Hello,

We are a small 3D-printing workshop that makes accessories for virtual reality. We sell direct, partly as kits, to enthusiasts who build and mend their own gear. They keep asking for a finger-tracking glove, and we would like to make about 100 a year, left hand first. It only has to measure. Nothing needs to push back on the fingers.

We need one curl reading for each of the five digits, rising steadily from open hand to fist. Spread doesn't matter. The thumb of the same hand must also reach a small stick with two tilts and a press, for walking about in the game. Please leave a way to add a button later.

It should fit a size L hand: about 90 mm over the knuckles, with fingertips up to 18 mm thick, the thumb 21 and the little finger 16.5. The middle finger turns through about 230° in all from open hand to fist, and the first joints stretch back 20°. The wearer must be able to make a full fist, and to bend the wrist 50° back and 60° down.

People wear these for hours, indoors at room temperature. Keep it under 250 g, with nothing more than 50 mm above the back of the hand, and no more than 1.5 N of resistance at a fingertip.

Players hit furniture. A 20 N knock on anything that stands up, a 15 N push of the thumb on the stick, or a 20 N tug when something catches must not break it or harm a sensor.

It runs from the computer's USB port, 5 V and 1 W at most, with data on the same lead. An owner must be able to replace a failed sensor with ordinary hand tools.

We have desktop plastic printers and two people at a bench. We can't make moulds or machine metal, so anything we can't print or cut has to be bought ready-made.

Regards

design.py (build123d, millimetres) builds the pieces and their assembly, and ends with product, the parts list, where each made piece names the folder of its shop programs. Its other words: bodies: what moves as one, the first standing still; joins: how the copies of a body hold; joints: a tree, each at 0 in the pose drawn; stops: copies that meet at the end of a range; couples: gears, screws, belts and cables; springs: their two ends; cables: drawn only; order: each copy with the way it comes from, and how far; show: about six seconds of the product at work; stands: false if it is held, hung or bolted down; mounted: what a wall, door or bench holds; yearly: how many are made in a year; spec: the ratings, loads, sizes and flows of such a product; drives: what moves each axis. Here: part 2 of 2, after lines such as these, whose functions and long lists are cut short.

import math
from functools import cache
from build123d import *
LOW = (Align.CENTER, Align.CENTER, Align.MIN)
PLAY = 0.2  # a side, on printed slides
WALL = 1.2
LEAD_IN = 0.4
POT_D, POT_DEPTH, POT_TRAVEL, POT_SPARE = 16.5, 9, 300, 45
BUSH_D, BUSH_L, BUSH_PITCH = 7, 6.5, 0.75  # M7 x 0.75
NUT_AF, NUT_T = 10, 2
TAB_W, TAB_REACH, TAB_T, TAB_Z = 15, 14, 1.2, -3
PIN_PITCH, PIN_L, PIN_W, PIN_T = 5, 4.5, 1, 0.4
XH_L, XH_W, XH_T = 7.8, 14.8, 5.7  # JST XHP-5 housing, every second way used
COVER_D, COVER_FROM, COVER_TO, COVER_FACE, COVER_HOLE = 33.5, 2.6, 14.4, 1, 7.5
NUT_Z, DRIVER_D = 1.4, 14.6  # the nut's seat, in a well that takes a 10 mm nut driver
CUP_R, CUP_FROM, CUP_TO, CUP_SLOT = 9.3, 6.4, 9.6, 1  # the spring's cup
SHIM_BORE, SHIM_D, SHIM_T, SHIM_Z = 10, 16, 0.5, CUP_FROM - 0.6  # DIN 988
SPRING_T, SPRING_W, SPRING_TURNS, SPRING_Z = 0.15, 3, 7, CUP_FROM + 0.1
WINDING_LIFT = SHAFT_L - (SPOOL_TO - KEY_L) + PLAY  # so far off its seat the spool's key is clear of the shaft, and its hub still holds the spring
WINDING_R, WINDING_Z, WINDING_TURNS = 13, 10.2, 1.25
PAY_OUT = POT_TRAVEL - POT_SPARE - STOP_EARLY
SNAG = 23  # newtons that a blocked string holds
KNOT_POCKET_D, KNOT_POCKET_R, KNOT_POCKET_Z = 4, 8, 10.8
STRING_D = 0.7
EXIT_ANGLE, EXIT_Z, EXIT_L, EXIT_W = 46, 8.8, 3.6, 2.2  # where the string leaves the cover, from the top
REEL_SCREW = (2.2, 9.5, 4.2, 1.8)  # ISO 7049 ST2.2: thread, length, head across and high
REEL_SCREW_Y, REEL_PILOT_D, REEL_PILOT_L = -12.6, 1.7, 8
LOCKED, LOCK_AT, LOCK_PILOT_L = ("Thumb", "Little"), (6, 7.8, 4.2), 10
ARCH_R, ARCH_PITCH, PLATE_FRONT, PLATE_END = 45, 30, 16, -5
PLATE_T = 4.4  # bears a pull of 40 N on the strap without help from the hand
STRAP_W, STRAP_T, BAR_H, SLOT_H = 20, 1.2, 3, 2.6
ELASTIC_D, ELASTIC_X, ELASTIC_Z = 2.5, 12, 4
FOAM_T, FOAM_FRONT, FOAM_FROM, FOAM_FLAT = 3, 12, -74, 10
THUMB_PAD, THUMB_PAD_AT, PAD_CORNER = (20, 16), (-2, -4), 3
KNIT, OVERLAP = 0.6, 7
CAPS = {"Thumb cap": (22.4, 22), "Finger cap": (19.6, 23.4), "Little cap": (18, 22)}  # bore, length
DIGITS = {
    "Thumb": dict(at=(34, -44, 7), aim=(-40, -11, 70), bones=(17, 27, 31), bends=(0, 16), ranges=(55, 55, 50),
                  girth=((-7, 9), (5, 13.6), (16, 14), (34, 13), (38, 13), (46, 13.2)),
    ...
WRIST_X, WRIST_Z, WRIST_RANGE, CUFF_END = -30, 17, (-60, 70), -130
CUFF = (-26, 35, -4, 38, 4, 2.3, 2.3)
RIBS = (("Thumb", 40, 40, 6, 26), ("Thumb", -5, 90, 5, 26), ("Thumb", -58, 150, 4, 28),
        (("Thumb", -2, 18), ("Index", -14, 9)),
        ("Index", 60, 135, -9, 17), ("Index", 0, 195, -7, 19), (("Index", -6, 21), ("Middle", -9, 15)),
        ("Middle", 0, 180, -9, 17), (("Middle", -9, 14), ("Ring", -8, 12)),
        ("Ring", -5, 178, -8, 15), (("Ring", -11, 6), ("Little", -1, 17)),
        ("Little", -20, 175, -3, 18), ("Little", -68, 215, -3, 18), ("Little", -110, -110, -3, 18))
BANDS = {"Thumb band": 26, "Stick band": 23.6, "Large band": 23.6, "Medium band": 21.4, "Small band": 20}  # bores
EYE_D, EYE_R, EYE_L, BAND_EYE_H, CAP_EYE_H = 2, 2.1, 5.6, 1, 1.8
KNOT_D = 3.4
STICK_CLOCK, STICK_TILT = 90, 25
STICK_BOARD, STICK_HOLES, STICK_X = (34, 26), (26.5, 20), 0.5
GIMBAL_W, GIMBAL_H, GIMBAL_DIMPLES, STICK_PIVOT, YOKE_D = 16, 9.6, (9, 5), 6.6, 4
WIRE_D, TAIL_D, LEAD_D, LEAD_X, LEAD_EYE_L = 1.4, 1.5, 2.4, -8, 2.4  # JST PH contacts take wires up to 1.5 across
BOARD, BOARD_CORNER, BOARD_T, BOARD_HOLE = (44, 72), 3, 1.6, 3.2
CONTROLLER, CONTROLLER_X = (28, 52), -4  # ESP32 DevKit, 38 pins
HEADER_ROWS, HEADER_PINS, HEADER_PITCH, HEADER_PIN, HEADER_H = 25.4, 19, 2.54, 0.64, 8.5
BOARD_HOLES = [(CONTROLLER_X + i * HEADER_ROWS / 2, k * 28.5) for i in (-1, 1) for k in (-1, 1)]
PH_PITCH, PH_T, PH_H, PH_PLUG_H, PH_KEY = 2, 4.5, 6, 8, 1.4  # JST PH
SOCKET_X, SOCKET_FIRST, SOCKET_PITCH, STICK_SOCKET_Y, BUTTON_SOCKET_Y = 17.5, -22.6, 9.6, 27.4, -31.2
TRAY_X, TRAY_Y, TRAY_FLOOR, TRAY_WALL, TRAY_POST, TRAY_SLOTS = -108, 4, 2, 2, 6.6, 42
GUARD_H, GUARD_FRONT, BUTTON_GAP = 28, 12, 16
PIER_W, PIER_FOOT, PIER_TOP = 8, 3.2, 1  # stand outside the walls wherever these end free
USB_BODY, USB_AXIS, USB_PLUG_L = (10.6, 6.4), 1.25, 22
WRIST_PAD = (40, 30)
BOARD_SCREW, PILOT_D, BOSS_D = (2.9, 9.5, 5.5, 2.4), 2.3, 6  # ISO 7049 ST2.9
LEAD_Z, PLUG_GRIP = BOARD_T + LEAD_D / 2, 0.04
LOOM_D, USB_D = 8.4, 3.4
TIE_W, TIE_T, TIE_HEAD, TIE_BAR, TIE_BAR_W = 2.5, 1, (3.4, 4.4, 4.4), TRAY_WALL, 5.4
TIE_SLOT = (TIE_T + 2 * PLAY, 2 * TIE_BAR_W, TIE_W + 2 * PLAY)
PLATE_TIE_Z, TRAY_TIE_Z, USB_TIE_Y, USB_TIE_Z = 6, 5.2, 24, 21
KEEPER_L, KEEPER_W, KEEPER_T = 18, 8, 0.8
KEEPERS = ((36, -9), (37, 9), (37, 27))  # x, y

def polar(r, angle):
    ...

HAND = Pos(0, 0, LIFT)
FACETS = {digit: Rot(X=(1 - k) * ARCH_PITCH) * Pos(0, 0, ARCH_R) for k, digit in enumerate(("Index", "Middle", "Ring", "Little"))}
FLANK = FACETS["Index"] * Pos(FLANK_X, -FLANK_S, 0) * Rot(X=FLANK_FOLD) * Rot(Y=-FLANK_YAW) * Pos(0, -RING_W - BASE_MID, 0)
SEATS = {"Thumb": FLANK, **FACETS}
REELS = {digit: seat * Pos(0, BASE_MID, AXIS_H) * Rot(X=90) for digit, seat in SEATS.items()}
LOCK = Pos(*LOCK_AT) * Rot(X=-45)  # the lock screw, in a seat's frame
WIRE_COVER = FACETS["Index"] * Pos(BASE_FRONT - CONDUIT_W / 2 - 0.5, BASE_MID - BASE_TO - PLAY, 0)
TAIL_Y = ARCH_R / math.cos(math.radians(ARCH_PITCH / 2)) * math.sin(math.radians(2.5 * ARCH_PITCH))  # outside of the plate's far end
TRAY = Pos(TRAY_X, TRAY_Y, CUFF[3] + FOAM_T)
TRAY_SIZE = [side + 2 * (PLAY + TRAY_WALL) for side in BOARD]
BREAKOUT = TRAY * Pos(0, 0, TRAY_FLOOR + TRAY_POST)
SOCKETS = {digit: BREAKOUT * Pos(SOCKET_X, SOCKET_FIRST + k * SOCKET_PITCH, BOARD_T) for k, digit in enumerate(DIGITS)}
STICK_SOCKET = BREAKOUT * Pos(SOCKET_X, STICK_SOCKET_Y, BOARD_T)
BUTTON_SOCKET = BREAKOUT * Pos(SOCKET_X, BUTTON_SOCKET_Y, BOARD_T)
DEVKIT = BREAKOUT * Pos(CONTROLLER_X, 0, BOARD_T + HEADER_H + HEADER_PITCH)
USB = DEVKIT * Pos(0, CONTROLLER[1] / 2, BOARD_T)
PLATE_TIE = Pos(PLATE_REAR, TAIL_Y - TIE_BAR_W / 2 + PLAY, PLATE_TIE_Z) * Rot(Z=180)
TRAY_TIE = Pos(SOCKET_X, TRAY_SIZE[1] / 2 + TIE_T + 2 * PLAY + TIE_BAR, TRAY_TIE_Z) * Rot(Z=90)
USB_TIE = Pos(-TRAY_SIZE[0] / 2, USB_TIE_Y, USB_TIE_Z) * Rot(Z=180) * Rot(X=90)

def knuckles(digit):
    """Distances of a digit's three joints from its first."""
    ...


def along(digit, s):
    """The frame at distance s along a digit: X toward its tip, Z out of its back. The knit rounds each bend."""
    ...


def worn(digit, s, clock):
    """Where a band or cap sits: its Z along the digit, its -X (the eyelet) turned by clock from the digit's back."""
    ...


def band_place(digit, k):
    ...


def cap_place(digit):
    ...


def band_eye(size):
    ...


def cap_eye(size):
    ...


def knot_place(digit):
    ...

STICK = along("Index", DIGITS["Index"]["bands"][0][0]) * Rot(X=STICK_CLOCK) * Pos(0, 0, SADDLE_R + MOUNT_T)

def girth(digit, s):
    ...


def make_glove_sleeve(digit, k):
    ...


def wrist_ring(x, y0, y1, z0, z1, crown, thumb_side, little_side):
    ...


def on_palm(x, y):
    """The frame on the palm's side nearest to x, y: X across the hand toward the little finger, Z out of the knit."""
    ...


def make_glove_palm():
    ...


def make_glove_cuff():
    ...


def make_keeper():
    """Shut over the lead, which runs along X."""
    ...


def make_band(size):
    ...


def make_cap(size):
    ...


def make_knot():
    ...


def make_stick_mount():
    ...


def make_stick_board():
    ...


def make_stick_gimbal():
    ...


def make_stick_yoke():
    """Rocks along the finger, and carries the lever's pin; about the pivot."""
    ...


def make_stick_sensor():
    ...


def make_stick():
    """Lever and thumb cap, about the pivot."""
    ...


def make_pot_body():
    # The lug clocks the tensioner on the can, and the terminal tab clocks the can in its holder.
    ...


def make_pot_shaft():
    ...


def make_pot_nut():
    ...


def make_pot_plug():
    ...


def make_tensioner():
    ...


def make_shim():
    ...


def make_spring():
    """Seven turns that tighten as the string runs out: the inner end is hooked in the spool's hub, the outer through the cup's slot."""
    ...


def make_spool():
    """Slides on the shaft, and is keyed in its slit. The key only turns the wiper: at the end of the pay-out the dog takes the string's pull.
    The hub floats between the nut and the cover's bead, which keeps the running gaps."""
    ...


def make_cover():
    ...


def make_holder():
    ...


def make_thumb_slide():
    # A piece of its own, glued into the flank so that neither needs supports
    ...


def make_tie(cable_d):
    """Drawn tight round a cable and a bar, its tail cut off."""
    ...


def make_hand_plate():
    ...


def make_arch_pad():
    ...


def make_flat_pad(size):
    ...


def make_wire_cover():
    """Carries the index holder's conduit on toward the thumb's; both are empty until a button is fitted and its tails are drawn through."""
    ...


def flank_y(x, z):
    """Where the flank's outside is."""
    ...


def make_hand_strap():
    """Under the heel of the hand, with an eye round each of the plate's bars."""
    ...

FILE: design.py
# ---------------------------------------------------------------- on the forearm

def make_tray():
    """An open bay. Its walls stand above the controller and take the knocks, and are low only where the plugs go in and at the calibration button. The layers lie across
    them, so each free end has a pier: a knock of 20 N at its top gives 13 MPa at most, half of what the layers bear."""
    inside, height = [side + 2 * PLAY for side in BOARD], TRAY_FLOOR + TRAY_POST
    rim, usb = height + BOARD_T, (TRAY.inverse() * USB).position
    with BuildPart() as tray:
        with BuildSketch():
            RectangleRounded(*TRAY_SIZE, BOARD_CORNER + PLAY + TRAY_WALL)
        extrude(amount=GUARD_H)
        piers = [(GUARD_FRONT - PIER_W / 2, side) for side in (-1, 1)] + [(CONTROLLER_X - (BUTTON_GAP + PIER_W) / 2, side) for side in (-1, 1)]
        for x, side in piers:
            with BuildSketch(Plane.YZ.offset(x)):
                outline = (-TRAY_WALL, 0), (PIER_FOOT, 0), (PIER_FOOT, rim), (PIER_TOP, GUARD_H), (-TRAY_WALL, GUARD_H)
                Polygon(*((side * (TRAY_SIZE[1] / 2 + y), z) for y, z in outline[::side]), align=None)
            extrude(amount=PIER_W / 2, both=True)
        chamfer(tray.edges().group_by(Axis.Z)[0], LEAD_IN)
        with BuildSketch(Plane.XY.offset(height)):
            RectangleRounded(*inside, BOARD_CORNER + PLAY)
        extrude(amount=GUARD_H, mode=Mode.SUBTRACT)
        chamfer(tray.edges().group_by(Axis.Z)[-1], LEAD_IN)
        with BuildSketch(Plane.XZ):
            Polygon((GUARD_FRONT, rim), (TRAY_SIZE[0], rim), (TRAY_SIZE[0], GUARD_H), (GUARD_FRONT - PAD_CORNER, GUARD_H), (GUARD_FRONT, GUARD_H - PAD_CORNER), align=None)
        extrude(amount=TRAY_SIZE[1], both=True, mode=Mode.SUBTRACT)
        with BuildSketch(Plane.XZ):  # lets a finger at the calibration button
            with Locations((CONTROLLER_X, rim)):
                RectangleRounded(BUTTON_GAP, GUARD_H, PAD_CORNER, align=(Align.CENTER, Align.MIN))
        extrude(amount=TRAY_SIZE[1], mode=Mode.SUBTRACT)
        with BuildSketch(Plane.XZ):  # cradles the USB plug, so that a knock on it doesn't reach the socket
            with Locations((usb.X, usb.Z + USB_AXIS - USB_BODY[1] / 2 - PLAY)):
                RectangleRounded(USB_BODY[0] + 2 * PLAY, GUARD_H, 2, align=(Align.CENTER, Align.MIN))
        extrude(amount=-TRAY_SIZE[1], mode=Mode.SUBTRACT)
        with Locations(Pos(0, 0, -TRAY_TIE_Z) * TRAY_TIE):  # ear for the loom's tie
            Box(TIE_BAR + TIE_SLOT[0] + LEAD_IN, TIE_BAR_W - PLAY, rim, align=(Align.MAX, Align.CENTER, Align.MIN))
        with Locations(TRAY_TIE * Pos(-TIE_BAR, 0, 0)):
            Box(*TIE_SLOT, align=(Align.MAX, Align.CENTER, Align.CENTER), mode=Mode.SUBTRACT)
        with Locations(USB_TIE):  # two slots for the USB lead's tie
            with GridLocations(0, TIE_BAR_W + TIE_SLOT[0] - PLAY, 1, 2):
                Box(3 * TRAY_WALL, TIE_SLOT[0], TIE_SLOT[2], mode=Mode.SUBTRACT)
        with BuildSketch(Plane.XY.offset(TRAY_FLOOR)):  # a ledge is left all round under the board's edge
            RectangleRounded(BOARD[0] - 2, BOARD[1] - 2, 2)
            with Locations(*BOARD_HOLES):
                Circle(BOSS_D / 2 + 0.6, mode=Mode.SUBTRACT)
        extrude(amount=TRAY_POST, mode=Mode.SUBTRACT)
        with BuildSketch():
            with GridLocations(0, TRAY_SLOTS, 1, 2):
                RectangleRounded(STRAP_W + 1, SLOT_H + 0.6, 0.8)
            with Locations(*BOARD_HOLES):
                Circle(PILOT_D / 2)
        extrude(amount=height, mode=Mode.SUBTRACT)
    return tray.part


def make_wrist_strap():
    """Round the cuff, and up through the tray's slots over its floor."""
    y0, y1, z0, z1, crown, n, _ = CUFF
    floor, slot = z1 + FOAM_T + TRAY_FLOOR, TRAY_SLOTS / 2
    with BuildPart() as strap:
        for grow, mode in ((STRAP_T, Mode.ADD), (0, Mode.SUBTRACT)):
            ring = wrist_ring(0, y0 - grow, y1 + grow, z0 - grow, z1 + grow, crown, n, n)
            hug = [(p.Y, p.Z) for p in ring[len(RIBS) - 4:] + ring[:4]]
            with BuildSketch(Plane.YZ.offset(TRAY_X)):
                with BuildLine():
                    Spline(*hug)
                    FilletPolyline(hug[-1], (TRAY_Y - slot - grow + 0.6, floor - TRAY_FLOOR), (TRAY_Y - slot - grow + 0.6, floor + grow),
                                   (TRAY_Y + slot + grow - 0.6, floor + grow), (TRAY_Y + slot + grow - 0.6, floor - TRAY_FLOOR), hug[0], radius=0.8 + grow / 2)
                make_face()
            extrude(amount=STRAP_W / 2, both=True, mode=mode)
    return strap.part


def make_board():
    with BuildPart() as board:
        with BuildSketch():
            RectangleRounded(*BOARD, BOARD_CORNER)
            with Locations(*BOARD_HOLES):
                Circle(BOARD_HOLE / 2, mode=Mode.SUBTRACT)
        extrude(amount=BOARD_T)
    return board.part


def make_header():
    with BuildPart() as header:
        Box(HEADER_PITCH, HEADER_PINS * HEADER_PITCH, HEADER_H, align=LOW)
        with Locations((0, 0, HEADER_H - 6)):
            with GridLocations(0, HEADER_PITCH, 1, HEADER_PINS):
                Box(HEADER_PIN - PLUG_GRIP, HEADER_PIN - PLUG_GRIP, 6, align=LOW, mode=Mode.SUBTRACT)
    return header.part


def make_controller():
    with BuildPart() as devkit:
        with BuildSketch():
            RectangleRounded(*CONTROLLER, 1.5)
        extrude(amount=BOARD_T)
        with Locations((0, 0, -HEADER_PITCH)):
            with GridLocations(HEADER_ROWS, 0, 2, 1):
                Box(HEADER_PITCH, HEADER_PINS * HEADER_PITCH, HEADER_PITCH, align=LOW)
        with Locations((0, 0, -HEADER_PITCH - 5.8)):
            with GridLocations(HEADER_ROWS, HEADER_PITCH, 2, HEADER_PINS):
                Box(HEADER_PIN, HEADER_PIN, 5.8 + HEADER_PITCH + BOARD_T + 0.8, align=LOW)
        with Locations((0, -13.2, BOARD_T)):  # the radio module's carrier, with its aerial
            Box(18, 25.5, 0.8, align=LOW)
        with Locations((0, 10, BOARD_T)):  # USB bridge and regulator
            with GridLocations(9, 0, 2, 1):
                Box(5, 5, 1.2, align=LOW)
        with Locations((0, 22, BOARD_T)):  # reset and boot buttons
            with GridLocations(16, 0, 2, 1):
                Box(3, 4, 2, align=LOW)
    return devkit.part


def make_controller_shield():
    with BuildPart() as shield:
        with Locations((0, -10.2, BOARD_T + 0.8)):
            Box(15.8, 17.6, 2.3, align=LOW)
        fillet(shield.edges().group_by(Axis.Z)[-1], 0.4)
    return shield.part


def make_usb_socket():
    """Micro-B, its mouth at y = 0."""
    with BuildPart() as socket:
        with Locations((0, -2.7, 0)):
            Box(7.5, 5.4, 2.5, align=LOW)
        with Locations((0, -2.2, 0.3)):
            Box(6.9 - PLUG_GRIP, 4.4, 1.9, align=LOW, mode=Mode.SUBTRACT)
    return socket.part


def make_usb_plug():
    with BuildPart() as plug:
        with Locations((0, -1.2, 0.3)):
            Box(6.9, 6.4, 1.9, align=LOW)
        with BuildSketch(Plane.XZ.offset(-2)):
            with Locations((0, USB_AXIS)):
                RectangleRounded(*USB_BODY, 2)
        extrude(amount=-14)
        with Locations(Pos(0, USB_PLUG_L - 6, USB_AXIS) * Rot(X=-90)):
            Cone(2.8, 2.2, 6, align=LOW)
    return plug.part


def make_socket(ways):
    length = (ways - 1) * PH_PITCH + 3.9
    with BuildPart() as socket:
        Box(PH_T, length, PH_H, align=LOW)
        with Locations((0, 0, 1.6)):
            Box(PH_T - 1, length - 1 - PLUG_GRIP, PH_H, align=LOW, mode=Mode.SUBTRACT)
        with Locations((PH_T / 2, 0, 1.6)):  # key way
            Box(1.2, max(length - 5, PH_KEY), PH_H, align=LOW, mode=Mode.SUBTRACT)
    return socket.part


def make_plug(ways):
    length = (ways - 1) * PH_PITCH + 3.9
    with BuildPart() as plug:
        with Locations((0, 0, 1.6)):
            Box(PH_T - 1, length - 1, PH_PLUG_H - 1.6, align=LOW)
        with Locations((PH_T / 2 - 0.5, 0, 2.4)):  # key
            Box(1, max(length - 5, PH_KEY) - PLAY, PH_PLUG_H - 2.4, align=LOW)
        with Locations((0, 0, PH_PLUG_H - 1)):
            Box(PH_T, length, 1, align=LOW)
        with Locations((0, 0, PH_PLUG_H - 2)):
            with GridLocations(0, PH_PITCH, 1, ways):
                Box(2, 1.6, 2, align=LOW, mode=Mode.SUBTRACT)
    return plug.part


def make_screw(d, length, head_d, head_h):
    with BuildPart() as screw:
        with BuildSketch(Plane.XZ):
            Polygon((0, -length), (0.1 * d, -length), (d / 2, 0.8 * d - length), (d / 2, 0), (head_d / 2, 0), (head_d / 2, 0.6 * head_h),
                    (head_d / 3, head_h), (0, head_h), align=None)
        revolve(axis=Axis.Z)
        with Locations((0, 0, head_h)):
            for turn in (0, 90):
                Box(d, 0.2 * d, head_h, rotation=(0, 0, turn), mode=Mode.SUBTRACT)
    return screw.part


if __name__ == "__main__":
    holder, pot, shaft, nut, pot_plug = make_holder(), make_pot_body(), make_pot_shaft(), make_pot_nut(), make_pot_plug()
    tensioner, spring, spool, cover, knot = make_tensioner(), make_spring(), make_spool(), make_cover(), make_knot()
    screw, header, socket, plug, sensor = make_screw(*BOARD_SCREW), make_header(), make_socket(3), make_plug(3), make_stick_sensor()
    reel_screw, shim, keeper = make_screw(*REEL_SCREW), make_shim(), make_keeper()
    band, cap = {size: make_band(size) for size in BANDS}, {size: make_cap(size) for size in CAPS}
    reels = [HAND * place for place in REELS.values()]
    bands = {size: [HAND * band_place(digit, k) for digit, d in DIGITS.items() for k, b in enumerate(d["bands"]) if b[1] == size] for size in BANDS}
    caps = {size: [HAND * cap_place(digit) for digit, d in DIGITS.items() if d["cap"][1] == size] for size in CAPS}
    knots = [HAND * knot_place(digit) for digit in DIGITS] + [place * Pos(-KNOT_POCKET_R, 0, KNOT_POCKET_Z) for place in reels]
    gimbal, loom_tie = HAND * STICK * Pos(STICK_X, 0, BOARD_T), make_tie(LOOM_D)
    assembly = Compound(children=[
        HAND * make_glove_palm(),  # Glove palm-1
        HAND * make_glove_cuff(),  # Glove cuff-1
        HAND * make_glove_sleeve("Thumb", 0),  # Glove thumb base-1
        HAND * make_glove_sleeve("Thumb", 1),  # Glove thumb knuckle-1
        HAND * make_glove_sleeve("Thumb", 2),  # Glove thumb tip-1
        HAND * make_glove_sleeve("Index", 0),  # Glove index base-1
        HAND * make_glove_sleeve("Index", 1),  # Glove index knuckle-1
        HAND * make_glove_sleeve("Index", 2),  # Glove index tip-1
        HAND * make_glove_sleeve("Middle", 0),  # Glove middle base-1
        HAND * make_glove_sleeve("Middle", 1),  # Glove middle knuckle-1
        HAND * make_glove_sleeve("Middle", 2),  # Glove middle tip-1
        HAND * make_glove_sleeve("Ring", 0),  # Glove ring base-1
        HAND * make_glove_sleeve("Ring", 1),  # Glove ring knuckle-1
        HAND * make_glove_sleeve("Ring", 2),  # Glove ring tip-1
        HAND * make_glove_sleeve("Little", 0),  # Glove little base-1
        HAND * make_glove_sleeve("Little", 1),  # Glove little knuckle-1
        HAND * make_glove_sleeve("Little", 2),  # Glove little tip-1
        *[place * band["Thumb band"] for place in bands["Thumb band"]],  # Thumb band
        *[place * band["Stick band"] for place in bands["Stick band"]],  # Stick band
        *[place * band["Large band"] for place in bands["Large band"]],  # Large band
        *[place * band["Medium band"] for place in bands["Medium band"]],  # Medium band
        *[place * band["Small band"] for place in bands["Small band"]],  # Small band
        *[place * cap["Thumb cap"] for place in caps["Thumb cap"]],  # Thumb cap
        *[place * cap["Finger cap"] for place in caps["Finger cap"]],  # Finger cap
        *[place * cap["Little cap"] for place in caps["Little cap"]],  # Little cap
        *[place * knot for place in knots],  # String knot
        HAND * STICK * make_stick_mount(),  # Stick mount-1
        HAND * STICK * make_stick_board(),  # Stick board-1
        gimbal * make_stick_gimbal(),  # Stick gimbal-1
        *[gimbal * Rot(Z=turn) * sensor for turn in (0, -90)],  # Stick sensor
        HAND * STICK * Pos(STICK_X, 0, STICK_PIVOT) * make_stick(),  # Stick-1
        HAND * STICK * Pos(STICK_X, 0, STICK_PIVOT) * make_stick_yoke(),  # Stick yoke-1
        *[HAND * on_palm(x, y) * keeper for x, y in KEEPERS],  # Lead keeper
        HAND * make_hand_plate(),  # Hand plate-1
        HAND * FLANK * make_thumb_slide(),  # Thumb slide-1
        HAND * make_arch_pad(),  # Arch pad-1
        HAND * FLANK * Pos(*THUMB_PAD_AT, -PLATE_T - FOAM_T) * make_flat_pad(THUMB_PAD),  # Thumb pad-1
        HAND * make_hand_strap(),  # Hand strap-1
        HAND * WIRE_COVER * make_wire_cover(),  # Wire cover-1
        *[place * holder for place in reels],  # Holder
        *[place * pot for place in reels],  # Potentiometer
        *[place * shaft for place in reels],  # Potentiometer shaft
        *[place * Pos(0, 0, NUT_Z) * nut for place in reels],  # Potentiometer nut
        *[place * tensioner for place in reels],  # Tensioner
        *[place * Pos(0, REEL_SCREW_Y, COVER_FROM) * reel_screw for place in reels],  # Reel screw
        *[HAND * SEATS[digit] * LOCK * reel_screw for digit in LOCKED],  # Lock screw
        *[place * Pos(0, 0, SHIM_Z) * shim for place in reels],  # Spring shim
        *[place * spring for place in reels],  # Spiral spring
        *[place * spool for place in reels],  # Spool
        *[place * cover for place in reels],  # Cover
        *[place * pot_plug for place in reels],  # Potentiometer plug
        HAND * TRAY * Pos(0, 0, -FOAM_T) * make_flat_pad(WRIST_PAD),  # Wrist pad-1
        HAND * TRAY * make_tray(),  # Tray-1
        HAND * make_wrist_strap(),  # Wrist strap-1
        HAND * BREAKOUT * make_board(),  # Breakout board-1
        *[HAND * BREAKOUT * Pos(x, y, BOARD_T) * screw for x, y in BOARD_HOLES],  # Screw
        *[HAND * BREAKOUT * Pos(CONTROLLER_X + side * HEADER_ROWS / 2, 0, BOARD_T) * header for side in (-1, 1)],  # Header
        HAND * DEVKIT * make_controller(),  # Controller-1
        HAND * DEVKIT * make_controller_shield(),  # Controller shield-1
        HAND * USB * make_usb_socket(),  # USB socket-1
        HAND * USB * make_usb_plug(),  # USB plug-1
        *[HAND * place * socket for place in SOCKETS.values()],  # Sensor socket
        *[HAND * place * plug for place in SOCKETS.values()],  # Sensor plug
        HAND * STICK_SOCKET * make_socket(5),  # Stick socket-1
        HAND * STICK_SOCKET * make_plug(5),  # Stick plug-1
        HAND * BUTTON_SOCKET * make_socket(2),  # Button socket-1
        HAND * BUTTON_SOCKET * make_plug(2),  # Button plug-1
        *[HAND * place * loom_tie for place in (PLATE_TIE, TRAY * TRAY_TIE)],  # Loom tie
        HAND * TRAY * USB_TIE * make_tie(USB_D),  # Lead tie-1
    ])


# ---------------------------------------------------------------- the product

def point(place, x=0, y=0, z=0):
    return [round(v, 2) for v in (HAND * place * Pos(x, y, z)).position]


def way(place, x=0, y=0, z=0):
    return [round(v, 4) for v in ((place * Pos(x, y, z)).position - place.position).normalized()]


def printed(name):
    return {"folder": name.lower().replace(" ", "_"), "material": "PLA", "finish": "#8a8a8a plastic"}


def bought(name, finish, grams, **more):
    return {"bought": name, "finish": finish, "grams": grams, **more}


ORIGIN = Pos()
LENGTHS = ("base", "knuckle", "tip")
GLOVE, POT, JOYSTICK, DEVKIT_NAME = ("thin white nylon knit glove with a long cuff, left, size L", "rotary potentiometer WH148 B10K 0.125 W, 300 deg, 15 mm knurled slit shaft, oiled to 2.5 N mm",
                                     "thumb joystick module KY-023, 2 x 10k, spring-centred, with switch", "ESP32 DevKit 38-pin controller module, 5 V USB 1 W")
STRAP = "hook-and-loop strap 20 mm"
pieces = {
    "Glove palm": bought(GLOVE, "#f1ebe2 fabric", 7, material="fabric", flexible=True),
    "Glove cuff": bought(GLOVE, "#f1ebe2 fabric", 6, material="fabric", flexible=True),
    **{f"Glove {digit.lower()} {length}": bought(GLOVE, "#f1ebe2 fabric", 0.5, material="fabric", flexible=True) for digit in DIGITS for length in LENGTHS},
    **{name: printed(name) for name in (*BANDS, *CAPS, "Stick mount", "Hand plate", "Thumb slide", "Wire cover", "Holder", "Tensioner", "Spool", "Cover", "Tray")},
    **{name: {"folder": name.lower().replace(" ", "_"), "material": "foam", "finish": "black foam"} for name in ("Arch pad", "Thumb pad", "Wrist pad")},
    "Breakout board": {"folder": "breakout_board", "material": "FR4", "finish": "green plastic"},
    "String knot": bought("braided nylon cord 0.7 mm from a badge reel, stopper knot", "black fabric", 0.02, material="fabric"),
    "Potentiometer": bought(POT, "brass", 4.5, threads=[{"male": True, "d": BUSH_D, "pitch": BUSH_PITCH, "from": [0, 0, 0], "to": [0, 0, BUSH_L]}]),
    "Potentiometer shaft": bought(POT, "zinc steel", 1.4),
    "Potentiometer nut": bought("panel nut M7 x 0.75, 10 across flats", "zinc steel", 0.7, material="mild steel S235",
                                threads=[{"male": False, "d": BUSH_D, "pitch": BUSH_PITCH, "from": [0, 0, 0], "to": [0, 0, NUT_T]}]),
    "Spiral spring": bought("flat spiral spring 3 x 0.15 from a badge reel, wound up 2 turns as it is fitted", "blackened steel", 1, material="spring steel", flexible=True),
    "Potentiometer plug": bought("JST XHP-5 plug with three crimp contacts, 3 A", "white plastic", 0.4, material="PA6"),
    "Stick board": bought(JOYSTICK, "black plastic", 3.5),
    "Stick gimbal": bought(JOYSTICK, "steel", 3.5),
    "Stick sensor": bought(JOYSTICK, "#2b2b2b plastic", 0.5),
    "Stick yoke": bought(JOYSTICK, "white plastic", 0.3),
    "Stick": bought(JOYSTICK, "black plastic", 2),
    "Screw": {"bought": "TAPPING 2.9x9.5"},
    "Reel screw": {"bought": "TAPPING 2.2x9.5"},
    "Lock screw": {"bought": "TAPPING 2.2x9.5"},
    "Spring shim": bought("shim washer DIN 988 10 x 16 x 0.5, stainless", "steel", 0.5, material="stainless steel 304"),
    "Lead keeper": bought("hook-and-loop tab 8 x 18", "white fabric", 0.05, material="fabric", flexible=True),
    "Hand strap": bought(STRAP, "black fabric", 2, material="fabric", flexible=True),
    "Wrist strap": bought(STRAP, "black fabric", 2.5, material="fabric", flexible=True),
    "Header": bought("female header 1 x 19, 2.54 mm, 3 A", "black plastic", 1.4),
    "Controller": bought(DEVKIT_NAME, "black plastic", 8),
    "Controller shield": bought(DEVKIT_NAME, "steel", 1),
    "USB socket": bought(DEVKIT_NAME, "steel", 0.3),
    "USB plug": bought("micro-USB plug of the data lead, 5 V 2 A", "black plastic", 2),
    "Sensor socket": bought("JST B3B-PH-K socket, 2 A", "white plastic", 0.15),
    "Sensor plug": bought("JST PHR-3 plug with crimp contacts, 2 A", "white plastic", 0.15, material="PA6"),
    "Stick socket": bought("JST B5B-PH-K socket, 2 A", "white plastic", 0.25),
    "Stick plug": bought("JST PHR-5 plug with crimp contacts, 2 A", "white plastic", 0.25, material="PA6"),
    "Button socket": bought("JST B2B-PH-K socket, 2 A", "white plastic", 0.1),
    "Button plug": bought("JST PHR-2 plug with crimp contacts, 2 A", "white plastic", 0.1, material="PA6"),
    **{name: bought("nylon cable tie 2.5 x 100, 80 N", "black plastic", 0.15, material="PA6", flexible=True) for name in ("Loom tie", "Lead tie")},
}

bodies, joins, joints, spool_stops, couples, springs, cables = {"hand": []}, [], [], [], [], [], []
dressing, reel_groups, reel_fitting, tying, counted = [], [], [], [], {}


def next_copy(piece):
    counted[piece] = counted.get(piece, 0) + 1
    return f"{piece}-{counted[piece]}"


def off_the_tip(digit, s):
    """The moves that take a band from distance s off its digit."""
    stops = [s, *(joint for joint in knuckles(digit) if joint > s), sum(DIGITS[digit]["bones"]) + 10]
    return [[round(v, 2) for v in along(digit, b).position - along(digit, a).position] for a, b in zip(stops, stops[1:])]


def over_knuckles(digit, stops):
    """Adds to a taut string's stops the places where it lies on a knuckle once that bends; there is none where it passes beside the knuckle."""
    parents = ["hand", *(f"{digit.lower()} {length}" for length in LENGTHS)]
    run = [stops[0]]
    for (on, a), (to, b) in zip(stops, stops[1:]):
        k = parents.index(to) - 1
        if on != to and k >= 0:
            s = knuckles(digit)[k] + OVERLAP
            before, after = (Plane(HAND * worn(digit, s, 0)).to_local_coords(Vector(p)) for p in (a, b))
            share = before.Z / (before.Z - after.Z)
            if before.Z < -OVERLAP and after.Z > 2 and abs(before.Y + (after.Y - before.Y) * share) < girth(digit, s) - 2:
                run.append([parents[k], [round(p + (q - p) * share, 2) for p, q in zip(a, b)]])
        run.append([to, b])
    return run


# The wearer moves the thumb out of the stick's way before closing it or the index finger.
THUMB_CLEAR = {"thumb base": DIGITS["Thumb"]["ranges"][0]}

for n, (digit, d) in enumerate(DIGITS.items(), 1):
    name, reel = digit.lower(), REELS[digit]
    links = [f"{name} {length}" for length in LENGTHS]
    sleeves = [f"Glove {link}-1" for link in links]

    for k, (link, s) in enumerate(zip(links, knuckles(digit))):
        swing = digit == "Thumb" and k == 0
        bodies[link] = [sleeves[k]]
        joints.append({"name": link, "type": "hinge", "on": links[k - 1] if k else "hand", "moves": link, "at": point(along(digit, s)),
                       "axis": way(along(digit, s), z=-1) if swing else way(along(digit, s), y=1), "range": [-min(d["bends"][k - 1], 6) if k else 0 if swing else -20, d["ranges"][k]],
                       "flexes": sleeves[k], "holds_by": "hand"})
        if link in ("index base", "thumb knuckle", "thumb tip"):
            joints[-1]["after"] = THUMB_CLEAR

    # Bands and cap, and the string's way through their eyelets.
    guides = []
    for k, (s, size, _) in enumerate(d["bands"]):
        copy, link = next_copy(size), sum(joint < s for joint in knuckles(digit)) - 1
        bodies[links[link]].append(copy)
        joins.append([copy, sleeves[link], "glue"])
        dressing.append({"put": [copy], "path": off_the_tip(digit, s)})
        guides += [[links[link], point(band_place(digit, k), -band_eye(size), 0, z)] for z in (-0.5, EYE_L + 0.5)]
    cap_copy, knot_copy, inner_knot = next_copy(d["cap"][1]), f"String knot-{n}", f"String knot-{n + len(DIGITS)}"
    bodies[links[2]] += [cap_copy, knot_copy]
    joins.append([cap_copy, sleeves[2], "glue"])
    dressing.append({"put": [cap_copy], "from": way(cap_place(digit), z=1), "travel": 30})
    tying.append({"put": [knot_copy], "in_place": "tied"})
    guides += [[links[2], point(cap_place(digit), -cap_eye(d["cap"][1]), 0, z)] for z in (-0.5, EYE_L)]
    exit_x, exit_y = polar(COVER_D / 2 - WALL / 2, 90 - EXIT_ANGLE)
    steps = round(12 * WINDING_TURNS)
    wound = [*((x, 0, KNOT_POCKET_Z + 0.6) for x in (-KNOT_POCKET_R - KNOT_D / 2, -WINDING_R)), (*polar(WINDING_R + STRING_D, 172), WINDING_Z + 0.6),
             *((*polar(WINDING_R + STRING_D * (0.6 + k / steps), 180 - 30 * k), WINDING_Z) for k in range(1, steps + 1))]
    cables.append({"d": STRING_D, "finish": "black fabric",
                   "through": [*([f"{name} spool", point(reel, *p)] for p in wound),
                               *over_knuckles(digit, [["hand", point(reel, exit_x, exit_y, EXIT_Z)], *guides]),
                               [links[2], point(knot_place(digit), z=3 * STRING_D)], [links[2], point(knot_place(digit) * Pos(0, 0, 3 * STRING_D), *d["tail"])]]})

    # The reel. With the hand open it stands a little off the potentiometer's stop, which leaves string for stretching the fingers; a full fist
    # ends short of the dog's block. The index string has no guide on the back of the hand and passes beside its first knuckle, which draws
    # only 4 mm in its first 35 degrees and then gives 0.6 back. That finger's curl is read mostly from its other two joints, and rises
    # steadily when all three close together.
    share = cap_eye(d["cap"][1]) / (WINDING_R + STRING_D / 2)
    bodies[f"{name} spool"] = [f"Potentiometer shaft-{n}", f"Spool-{n}", inner_knot]
    joints.append({"name": f"{name} spool", "type": "hinge", "on": "hand", "moves": f"{name} spool", "at": point(reel), "axis": way(reel, z=-1),
                   "range": [-POT_SPARE, PAY_OUT]})
    spool_stops.append({"joint": f"{name} spool", "at": PAY_OUT, "between": [f"Spool-{n}", f"Tensioner-{n}"]})
    couples.append({"follows": f"{name} spool", "drive": links[2], "ratio": round(share, 2), "cable": True})
    springs.append({"copy": f"Spiral spring-{n}", "from": ["hand", point(reel, 0, -CUP_R - WALL, SPRING_Z + SPRING_W / 2)],
                    "to": [f"{name} spool", point(reel, 0, -BUSH_D / 2 - PLAY, SPRING_Z + SPRING_W / 2)]})
    joins += [[f"Cover-{n}", f"Tensioner-{n}", "snap"],
              [f"Holder-{n}", "Thumb slide-1" if digit == "Thumb" else "Hand plate-1", "snap"], [f"Potentiometer plug-{n}", f"Potentiometer-{n}", "press"],
              [f"Sensor socket-{n}", "Breakout board-1", "solder"], [f"Sensor plug-{n}", f"Sensor socket-{n}", "press"]]
    front, back = way(reel, z=1), way(reel, z=-1)
    reel_groups.append({"group": f"{name} reel", "steps": [
        {"put": [f"Tensioner-{n}"]}, {"put": [f"Potentiometer-{n}", f"Potentiometer shaft-{n}"], "from": back, "travel": 20},
        {"put": [f"Potentiometer nut-{n}"], "from": front, "travel": 16},
        {"put": [f"Holder-{n}"], "from": back, "travel": 25}, {"put": [f"Reel screw-{n}"], "from": front, "travel": 22},
        {"put": [f"Spring shim-{n}"], "from": front, "travel": 12}, {"put": [f"Spiral spring-{n}"], "from": front, "travel": 12},
        # Winding up: the shaft is set on its anticlockwise stop, and the spool put on until its hub's slot has the spring's end and its key is still
        # clear of the shaft. There it is turned twice clockwise, and then pushed home with its dog just short of the screw, while the shim keeps the
        # coils flat and the slot slides down over the spring's end. Lifting it again resets the preload by whole turns.
        {"put": [f"Spool-{n}"], "path": [[round(move * v, 2) for v in front] for move in (WINDING_LIFT, 10)]}, {"put": [inner_knot], "in_place": "tied"},
        {"put": [f"Cover-{n}"], "from": front, "travel": 15}]})
    reel_fitting.append({"put": [f"@{name} reel"], "from": back, "travel": 24})

# The wearer's wrist isn't measured, but the reels must clear the tray and the loom must reach. Its sideways bend is left out
FIVE = range(1, len(DIGITS) + 1)
bodies["forearm"] = ["Glove cuff-1", "Wrist pad-1", "Tray-1", "Wrist strap-1", "Breakout board-1", *(f"Screw-{k}" for k in range(1, 5)), "Header-1", "Header-2",
                     "Controller-1", "Controller shield-1", "USB socket-1", "USB plug-1", *(f"Sensor {half}-{n}" for half in ("socket", "plug") for n in FIVE),
                     "Stick socket-1", "Stick plug-1", "Button socket-1", "Button plug-1", "Loom tie-2", "Lead tie-1"]
joints.append({"name": "wrist", "type": "hinge", "on": "hand", "moves": "forearm", "at": point(ORIGIN, WRIST_X, TRAY_Y, WRIST_Z), "axis": [0, -1, 0],
               "range": list(WRIST_RANGE), "flexes": "Glove cuff-1", "holds_by": "hand"})

KEEPER_COPIES = [f"Lead keeper-{k}" for k in range(1, len(KEEPERS) + 1)]
JOYSTICK_PARTS = ["Stick board-1", "Stick gimbal-1", "Stick sensor-1", "Stick sensor-2"]
bodies["index base"] += ["Stick mount-1", *JOYSTICK_PARTS]
bodies["stick tilt"], bodies["stick lean"] = ["Stick yoke-1"], ["Stick-1"]
for link, parent, axis in (("stick tilt", "index base", way(STICK, y=1)), ("stick lean", "stick tilt", way(STICK, x=1))):
    joints.append({"name": link, "type": "hinge", "on": parent, "moves": link, "at": point(STICK, STICK_X, 0, STICK_PIVOT), "axis": axis,
                   "range": [-STICK_TILT, STICK_TILT], "after": THUMB_CLEAR, "holds_by": "hand"})
joins += [["Stick mount-1", "Stick band-1", "glue"], ["Stick board-1", "Stick mount-1", "glue"],
          ["Thumb slide-1", "Hand plate-1", "glue"], ["Wire cover-1", "Hand plate-1", "glue"],
          ["Arch pad-1", "Hand plate-1", "glue"], ["Thumb pad-1", "Hand plate-1", "glue"], ["Wrist pad-1", "Tray-1", "glue"],
          ["Hand strap-1", "Hand plate-1", "tie"], ["Arch pad-1", "Glove palm-1", "rests"], ["Wrist strap-1", "Tray-1", "tie"], ["Wrist strap-1", "Glove cuff-1", "tie"],
          ["Loom tie-1", "Hand plate-1", "tie"], ["Loom tie-2", "Tray-1", "tie"], ["Lead tie-1", "Tray-1", "tie"],
          *([f"Header-{k}", "Breakout board-1", "solder"] for k in (1, 2)), *(["Controller-1", f"Header-{k}", "press"] for k in (1, 2)),
          ["Stick socket-1", "Breakout board-1", "solder"], ["Stick plug-1", "Stick socket-1", "press"], ["USB plug-1", "USB socket-1", "press"],
          ["Button socket-1", "Breakout board-1", "solder"], ["Button plug-1", "Button socket-1", "press"],
          *([keeper_copy, "Glove palm-1", "sew"] for keeper_copy in KEEPER_COPIES)]

# Each string is knotted in its spool and led out through the cover before that is snapped on. It is threaded through the eyelets last, and
# tied at the cap with the glove worn, the hand open and 10.5 mm drawn off the reel's stop. The stick comes on its mount with its lead and plug,
# tested; the lead is laid under the keepers and into the loom before the ties are drawn, and is threaded through nothing.
UP, DOWN = [0, 0, 1], [0, 0, -1]
order = [
    {"put": ["Glove palm-1", "Glove cuff-1", *(f"Glove {digit.lower()} {length}-1" for digit in DIGITS for length in LENGTHS)]},
    *({"put": [copy], "from": way(on_palm(x, y), z=1), "travel": 10} for copy, (x, y) in zip(KEEPER_COPIES, KEEPERS)),
    *dressing,
    {"group": "thumb stick", "steps": [
        {"put": ["Stick mount-1"]},
        {"put": [*JOYSTICK_PARTS, "Stick yoke-1", "Stick-1"], "from": way(STICK, z=1), "travel": 10}]},
    {"put": ["@thumb stick"], "path": [[round(2.5 * v, 2) for v in way(STICK, z=1)], [round(40 * v, 2) for v in way(STICK, y=1)]]},
    *reel_groups,
    {"group": "reel plate", "steps": [
        {"put": ["Hand plate-1"]}, {"put": ["Thumb slide-1"], "from": way(FLANK, z=1), "travel": 10},
        {"put": ["Arch pad-1"], "from": DOWN, "travel": 50}, {"put": ["Thumb pad-1"], "from": way(FLANK, z=-1), "travel": 10},
        {"put": ["Wire cover-1"], "from": way(FACETS["Index"], z=1), "travel": 10}, *reel_fitting,
        *({"put": [f"Lock screw-{k}"], "from": way(SEATS[digit] * LOCK, z=1), "travel": 22} for k, digit in enumerate(LOCKED, 1)),
        *({"put": [f"Potentiometer plug-{n}"], "from": way(reel, x=-1), "travel": 10} for n, reel in zip(FIVE, REELS.values()))]},
    {"put": ["@reel plate"], "from": UP, "travel": 60},
    {"put": ["Hand strap-1"], "in_place": "threaded"},
    {"group": "board", "steps": [
        {"put": ["Breakout board-1"]},
        {"put": ["Header-1", "Header-2", *(f"Sensor socket-{n}" for n in FIVE), "Stick socket-1", "Button socket-1"], "from": UP, "travel": 10}]},
    {"group": "tray", "steps": [{"put": ["Tray-1"]}, {"put": ["Wrist pad-1"], "from": DOWN, "travel": 10}]},
    {"put": ["@tray"], "from": UP, "travel": 30},
    {"put": ["Wrist strap-1"], "in_place": "threaded"},
    {"put": ["@board"], "from": UP, "travel": 30},
    {"put": [f"Screw-{k}" for k in range(1, 5)], "from": UP, "travel": 30},
    {"put": ["Controller-1", "Controller shield-1", "USB socket-1"], "from": UP, "travel": 20},
    {"put": [*(f"Sensor plug-{n}" for n in FIVE), "Stick plug-1", "Button plug-1"], "from": UP, "travel": 12},
    {"put": ["USB plug-1"], "from": [0, 1, 0], "travel": 12},
    *({"put": [tie], "in_place": "tied"} for tie in ("Loom tie-1", "Loom tie-2", "Lead tie-1")),
    *tying,
]

# Supply: 5 V, 0.5 A at most, from the computer's USB port by the data lead to the controller.
# Sensor rail: 3.3 V, 3.5 mA with its lamp, from the controller's current-limited regulator. Each potentiometer has a red (3.3 V), a green (wiper) and a black (ground) wire to
# its socket: thumb GPIO32, index GPIO35, middle GPIO34, ring GPIO39, little finger GPIO36. The stick's five-core lead runs across the palm to
# GPIO33 and GPIO25 (tilts) and GPIO26 (switch). The two tails for an optional button go to GPIO27 (red) and ground (black); the pin's own pull-up
# gives 0.07 mA through it. The calibration button is on the board, at GPIO12. Nothing is driven, so there is no stop circuit.
WIRES = ("#c0281e plastic", "#2f9e6e plastic", "black plastic")

# The loom gathers along the plate's rear edge and is tied at its far end. It passes the wrist on the little finger's side in a loop, is tied
# again at the tray, and runs over the row of sockets. No plug takes a pull. Bending the wrist back or down only brings the two ties closer than
# their 88 mm, and the loop has 25 mm more for its sideways bend of 20 degrees toward the thumb, which takes 15
LOOM_X, LOOM_R, LOOM_ANGLES, LOOM_OVER = -17.5, 43, (-22, 0, 22, 44, 64), 28
LOOM_LOOP = (("hand", (-19, 43, -7), (-1, 0, -0.6)), ("hand", (-34, 44, -8), (-1, 0, 0.2)), ("forearm", (-62, 45, 2), (-1, 0, 0.6)),
             ("forearm", (-84, 46, 23), (-0.6, 0, 1)))  # body, place, heading
LANES = [polar(1.9, 45 * k) for k in range(8)] + [polar(3.3, 28 - 39 * k) for k in range(7)]  # fifteen wires round the stick's lead
TAIL_LANES = [polar(3.2, 67.5 + 45 * k) for k in range(2)]
# The thumb reel's three wires loop up behind the index reel.
THUMB_LOOPS = (((-29, -56, 29), (-25, -53, 37), (-19, -45, 38), (-17, -34, 36)),
               ((-31, -53, 28), (-28, -54, 39), (-20, -49, 43), (-17, -36, 39)),
               ((-28, -47, 29), (-25, -43, 35), (-20, -35, 36)))


def loom(lane, joins_at, socket_y):
    """The way of one lane, from that angle on the arch until it is near its socket. Each station has a body, a place, a heading and an outward side."""
    outward, plate_tie, tray_tie = (0, 1, 0), PLATE_TIE * Pos(LOOM_D / 2, 0, 0), TRAY * TRAY_TIE * Pos(LOOM_D / 2, 0, 0)
    stations = [*(("hand", (LOOM_X, *polar(LOOM_R, 90 - a)), (0, *polar(1, -a)), (0, *polar(1, 90 - a))) for a in LOOM_ANGLES if a > joins_at),
                *(("hand", plate_tie.position + (0, 0, z), DOWN, outward) for z in (3, -3)),
                *((*station, outward) for station in LOOM_LOOP),
                *(("forearm", tray_tie.position + (0, 0, z), UP, outward) for z in (-3, 3, 10)),
                *(("forearm", TRAY.position + (SOCKET_X, y, LOOM_OVER), (0, -1, 0), UP) for y in range(33, round(socket_y) + 8, -10))]
    return [[body, point(Location(Plane(at, side, heading)), *lane)] for body, at, heading, side in stations]


for n, (digit, reel) in enumerate(REELS.items()):
    angle, socket_y = (n - 2) * ARCH_PITCH, SOCKET_FIRST + n * SOCKET_PITCH
    for k, colour in enumerate(WIRES):
        start, end = reel * Pos(-TAB_REACH - XH_L + 2, (1 - k) * PIN_PITCH, TAB_Z), SOCKETS[digit] * Pos(0, (k - 1) * PH_PITCH, PH_PLUG_H - 2)
        down = [point(ORIGIN, *p) for p in THUMB_LOOPS[k]] if digit == "Thumb" else [
            point(start, -8.5, -4.5, k - 1), point(start, -7, -13, 2 * k - 5)]
        cables.append({"d": WIRE_D, "finish": colour, "through": [
            ["hand", point(start), way(reel, x=-1)], *(["hand", p] for p in down), *loom(LANES[3 * n + k], angle + 20, socket_y),
            ["forearm", point(end, 0, 2, 8)], ["forearm", point(end), DOWN]]})

# Two tails for an optional button hang loose below the reels, their ends sealed. They run in the loom to a plug of their own
TAILS = ((WIRES[0], ((-32, -82, 6), (-21, -78, 23), (-14, -71, 36), (-10, -57, 42), (-12, -41, 39), (-15, -28, 38))),
         (WIRES[2], ((-17, -73, -7), (-21, -71, 9), (-19, -70, 22), (-14, -60, 37), (-16, -43, 39), (-18, -30, 37))))
for k, (colour, tail) in enumerate(TAILS):
    end = BUTTON_SOCKET * Pos(0, (k - 0.5) * PH_PITCH, PH_PLUG_H - 2)
    cables.append({"d": TAIL_D, "finish": colour, "through": [
        *(["hand", point(ORIGIN, *p)] for p in tail), *loom(TAIL_LANES[k], -ARCH_PITCH, BUTTON_SOCKET_Y), ["forearm", point(end, 0, 2, 8)], ["forearm", point(end), DOWN]]})
# The stick's lead has a loop under the index finger's first joint, and reaches the loom's tie round the hand's edge and outside the plate
LEAD_LOOP = (("index base", (73, -30, 2)), ("index base", (71, -21, 1)), ("hand", (64, -15, 3)), ("hand", (56, -17, 5)), ("hand", (47, -22, 4)),
             ("hand", (39, -19, 1)))
LEAD_ROUND_EDGE = ((36.5, 39, 1), (33, 46, 0), (25, 50, 2), (17, 49, 8), (7, 47.5, 11), (-3, 47.5, 12.5), (-9, 47, 11), (-12, 45, 8))
LEAD_TO_PLUG = ((16, 7), (9, 10), (2.5, 7))  # beside and above its plug
USB_LOOP = ((-7, 56, 23), (-15, 59, 23), (-23, 55, 22), (-26, 45, 21))  # in the tray's frame
ELASTIC = ((17, -42, -2), (23, -44, -11), (28, -32, -14), (28, -10, -14), (27, 20, -13), (22, 38, -7), (16, 39, 0))  # across the palm
THROUGH_PLATE = (-2, PLATE_T + 1)
cables += [
    {"d": LEAD_D, "finish": "black plastic", "through": [*(["index base", point(STICK, LEAD_X, y - STICK_BOARD[1] / 2, LEAD_Z)] for y in (2, -2 * LEAD_EYE_L)),
                                                         *([body, point(ORIGIN, *p)] for body, p in LEAD_LOOP),
                                                         *(["hand", point(on_palm(*p), end * KEEPER_W / 2, 0, LEAD_D / 2)] for p in KEEPERS for end in (-1, 1)),
                                                         *(["hand", point(ORIGIN, *p)] for p in LEAD_ROUND_EDGE),
                                                         *loom((0, 0), 90, STICK_SOCKET_Y)[1:],
                                                         *(["forearm", point(STICK_SOCKET, 0, y, PH_PLUG_H + z)] for y, z in LEAD_TO_PLUG),
                                                         ["forearm", point(STICK_SOCKET, z=PH_PLUG_H), DOWN]]},
    {"d": ELASTIC_D, "finish": "white fabric", "through": [["hand", point(ORIGIN, *p)] for p in (
        *((ELASTIC_X, flank_y(ELASTIC_X, ELASTIC_Z) + y, ELASTIC_Z) for y in THROUGH_PLATE), *ELASTIC,
        *((ELASTIC_X, TAIL_Y - y, ELASTIC_Z) for y in reversed(THROUGH_PLATE)))]},
    # The data lead turns back to the tray's rear wall, where a tie takes its pull, and goes on up the arm.
    {"d": USB_D, "finish": "black plastic", "through": [["forearm", point(USB, 0, USB_PLUG_L, USB_AXIS), [0, 1, 0]], *(["forearm", point(TRAY, *p)] for p in USB_LOOP),
                                                        *(["forearm", point(TRAY * USB_TIE, USB_D / 2, 0, z)] for z in (8, 3, -3)),
                                                        ["forearm", point(TRAY * USB_TIE, 20, -4, -20), [-1, 0, 0]]]},
]


GRASP = 0.52


def grasp(share, *digits):
    """Closes these digits by that share of their range; the thumb stays swung clear."""
    return {f"{digit.lower()} {length}": round(share * bend) for digit in digits for length, bend in zip(LENGTHS, DIGITS[digit]["ranges"])
            if (digit, length) != ("Thumb", "base")}


product = {
    "name": "Finger-tracking VR glove with five string reels and a thumb stick",
    "yearly": 100,
    "pieces": pieces,
    "bodies": bodies,
    "joins": joins,
    "joints": joints,
    "stops": spool_stops,
    "drives": [],  # the wearer moves every axis
    "couples": couples,
    "springs": springs,
    "cables": cables,
    "order": order,
    "show": [{"move": {**THUMB_CLEAR, **grasp(GRASP, "Little")}, "seconds": 0.7},
             {"move": grasp(GRASP, "Ring", "Middle"), "seconds": 0.8},
             {"move": {**grasp(GRASP, "Index", "Thumb"), "wrist": -30}, "seconds": 1},
             {"move": {**grasp(0, *DIGITS), "wrist": 0}, "seconds": 1.3},
             {"move": {"stick tilt": 20}, "seconds": 0.4},
             {"move": {"stick tilt": 0, "stick lean": 20}, "seconds": 0.5},
             {"move": {"stick lean": 0}, "seconds": 0.4},
             {"move": {"thumb base": 0}, "seconds": 0.7}],
    "stands": False,
    "mounted": ["Glove palm-1"],
    "spec": {"grams": 200, "volts": 5, "watts": 1,
             # a knock on a finger's reel and on the thumb's, a thumb on the stick, the pull that takes a cover off, a snagged string, and knocks on the tray's walls
             "loads": [{"on": "Holder-3", "newtons": 20, "way": [1, 0, 0]}, {"on": "Holder-1", "newtons": 20, "way": DOWN},
                       {"on": "Stick-1", "newtons": 15, "way": way(STICK, z=-1)},
                       {"on": "Tensioner-1", "newtons": 30, "way": way(REELS["Thumb"], z=1)},
                       {"joint": "middle spool", "newton_metres": round(SNAG * (WINDING_R + STRING_D / 2) / 1000, 2)},
                       *({"on": "Tray-1", "newtons": 20, "way": [0, -side, 0], "at": point(TRAY, GUARD_FRONT - PIER_W / 2, side * TRAY_SIZE[1] / 2, GUARD_H - 1)}
                         for side in (-1, 1)),
                       {"on": "Tray-1", "newtons": 20, "way": [1, 0, 0], "at": point(TRAY, -TRAY_SIZE[0] / 2, 0, GUARD_H - 1)}]},
}
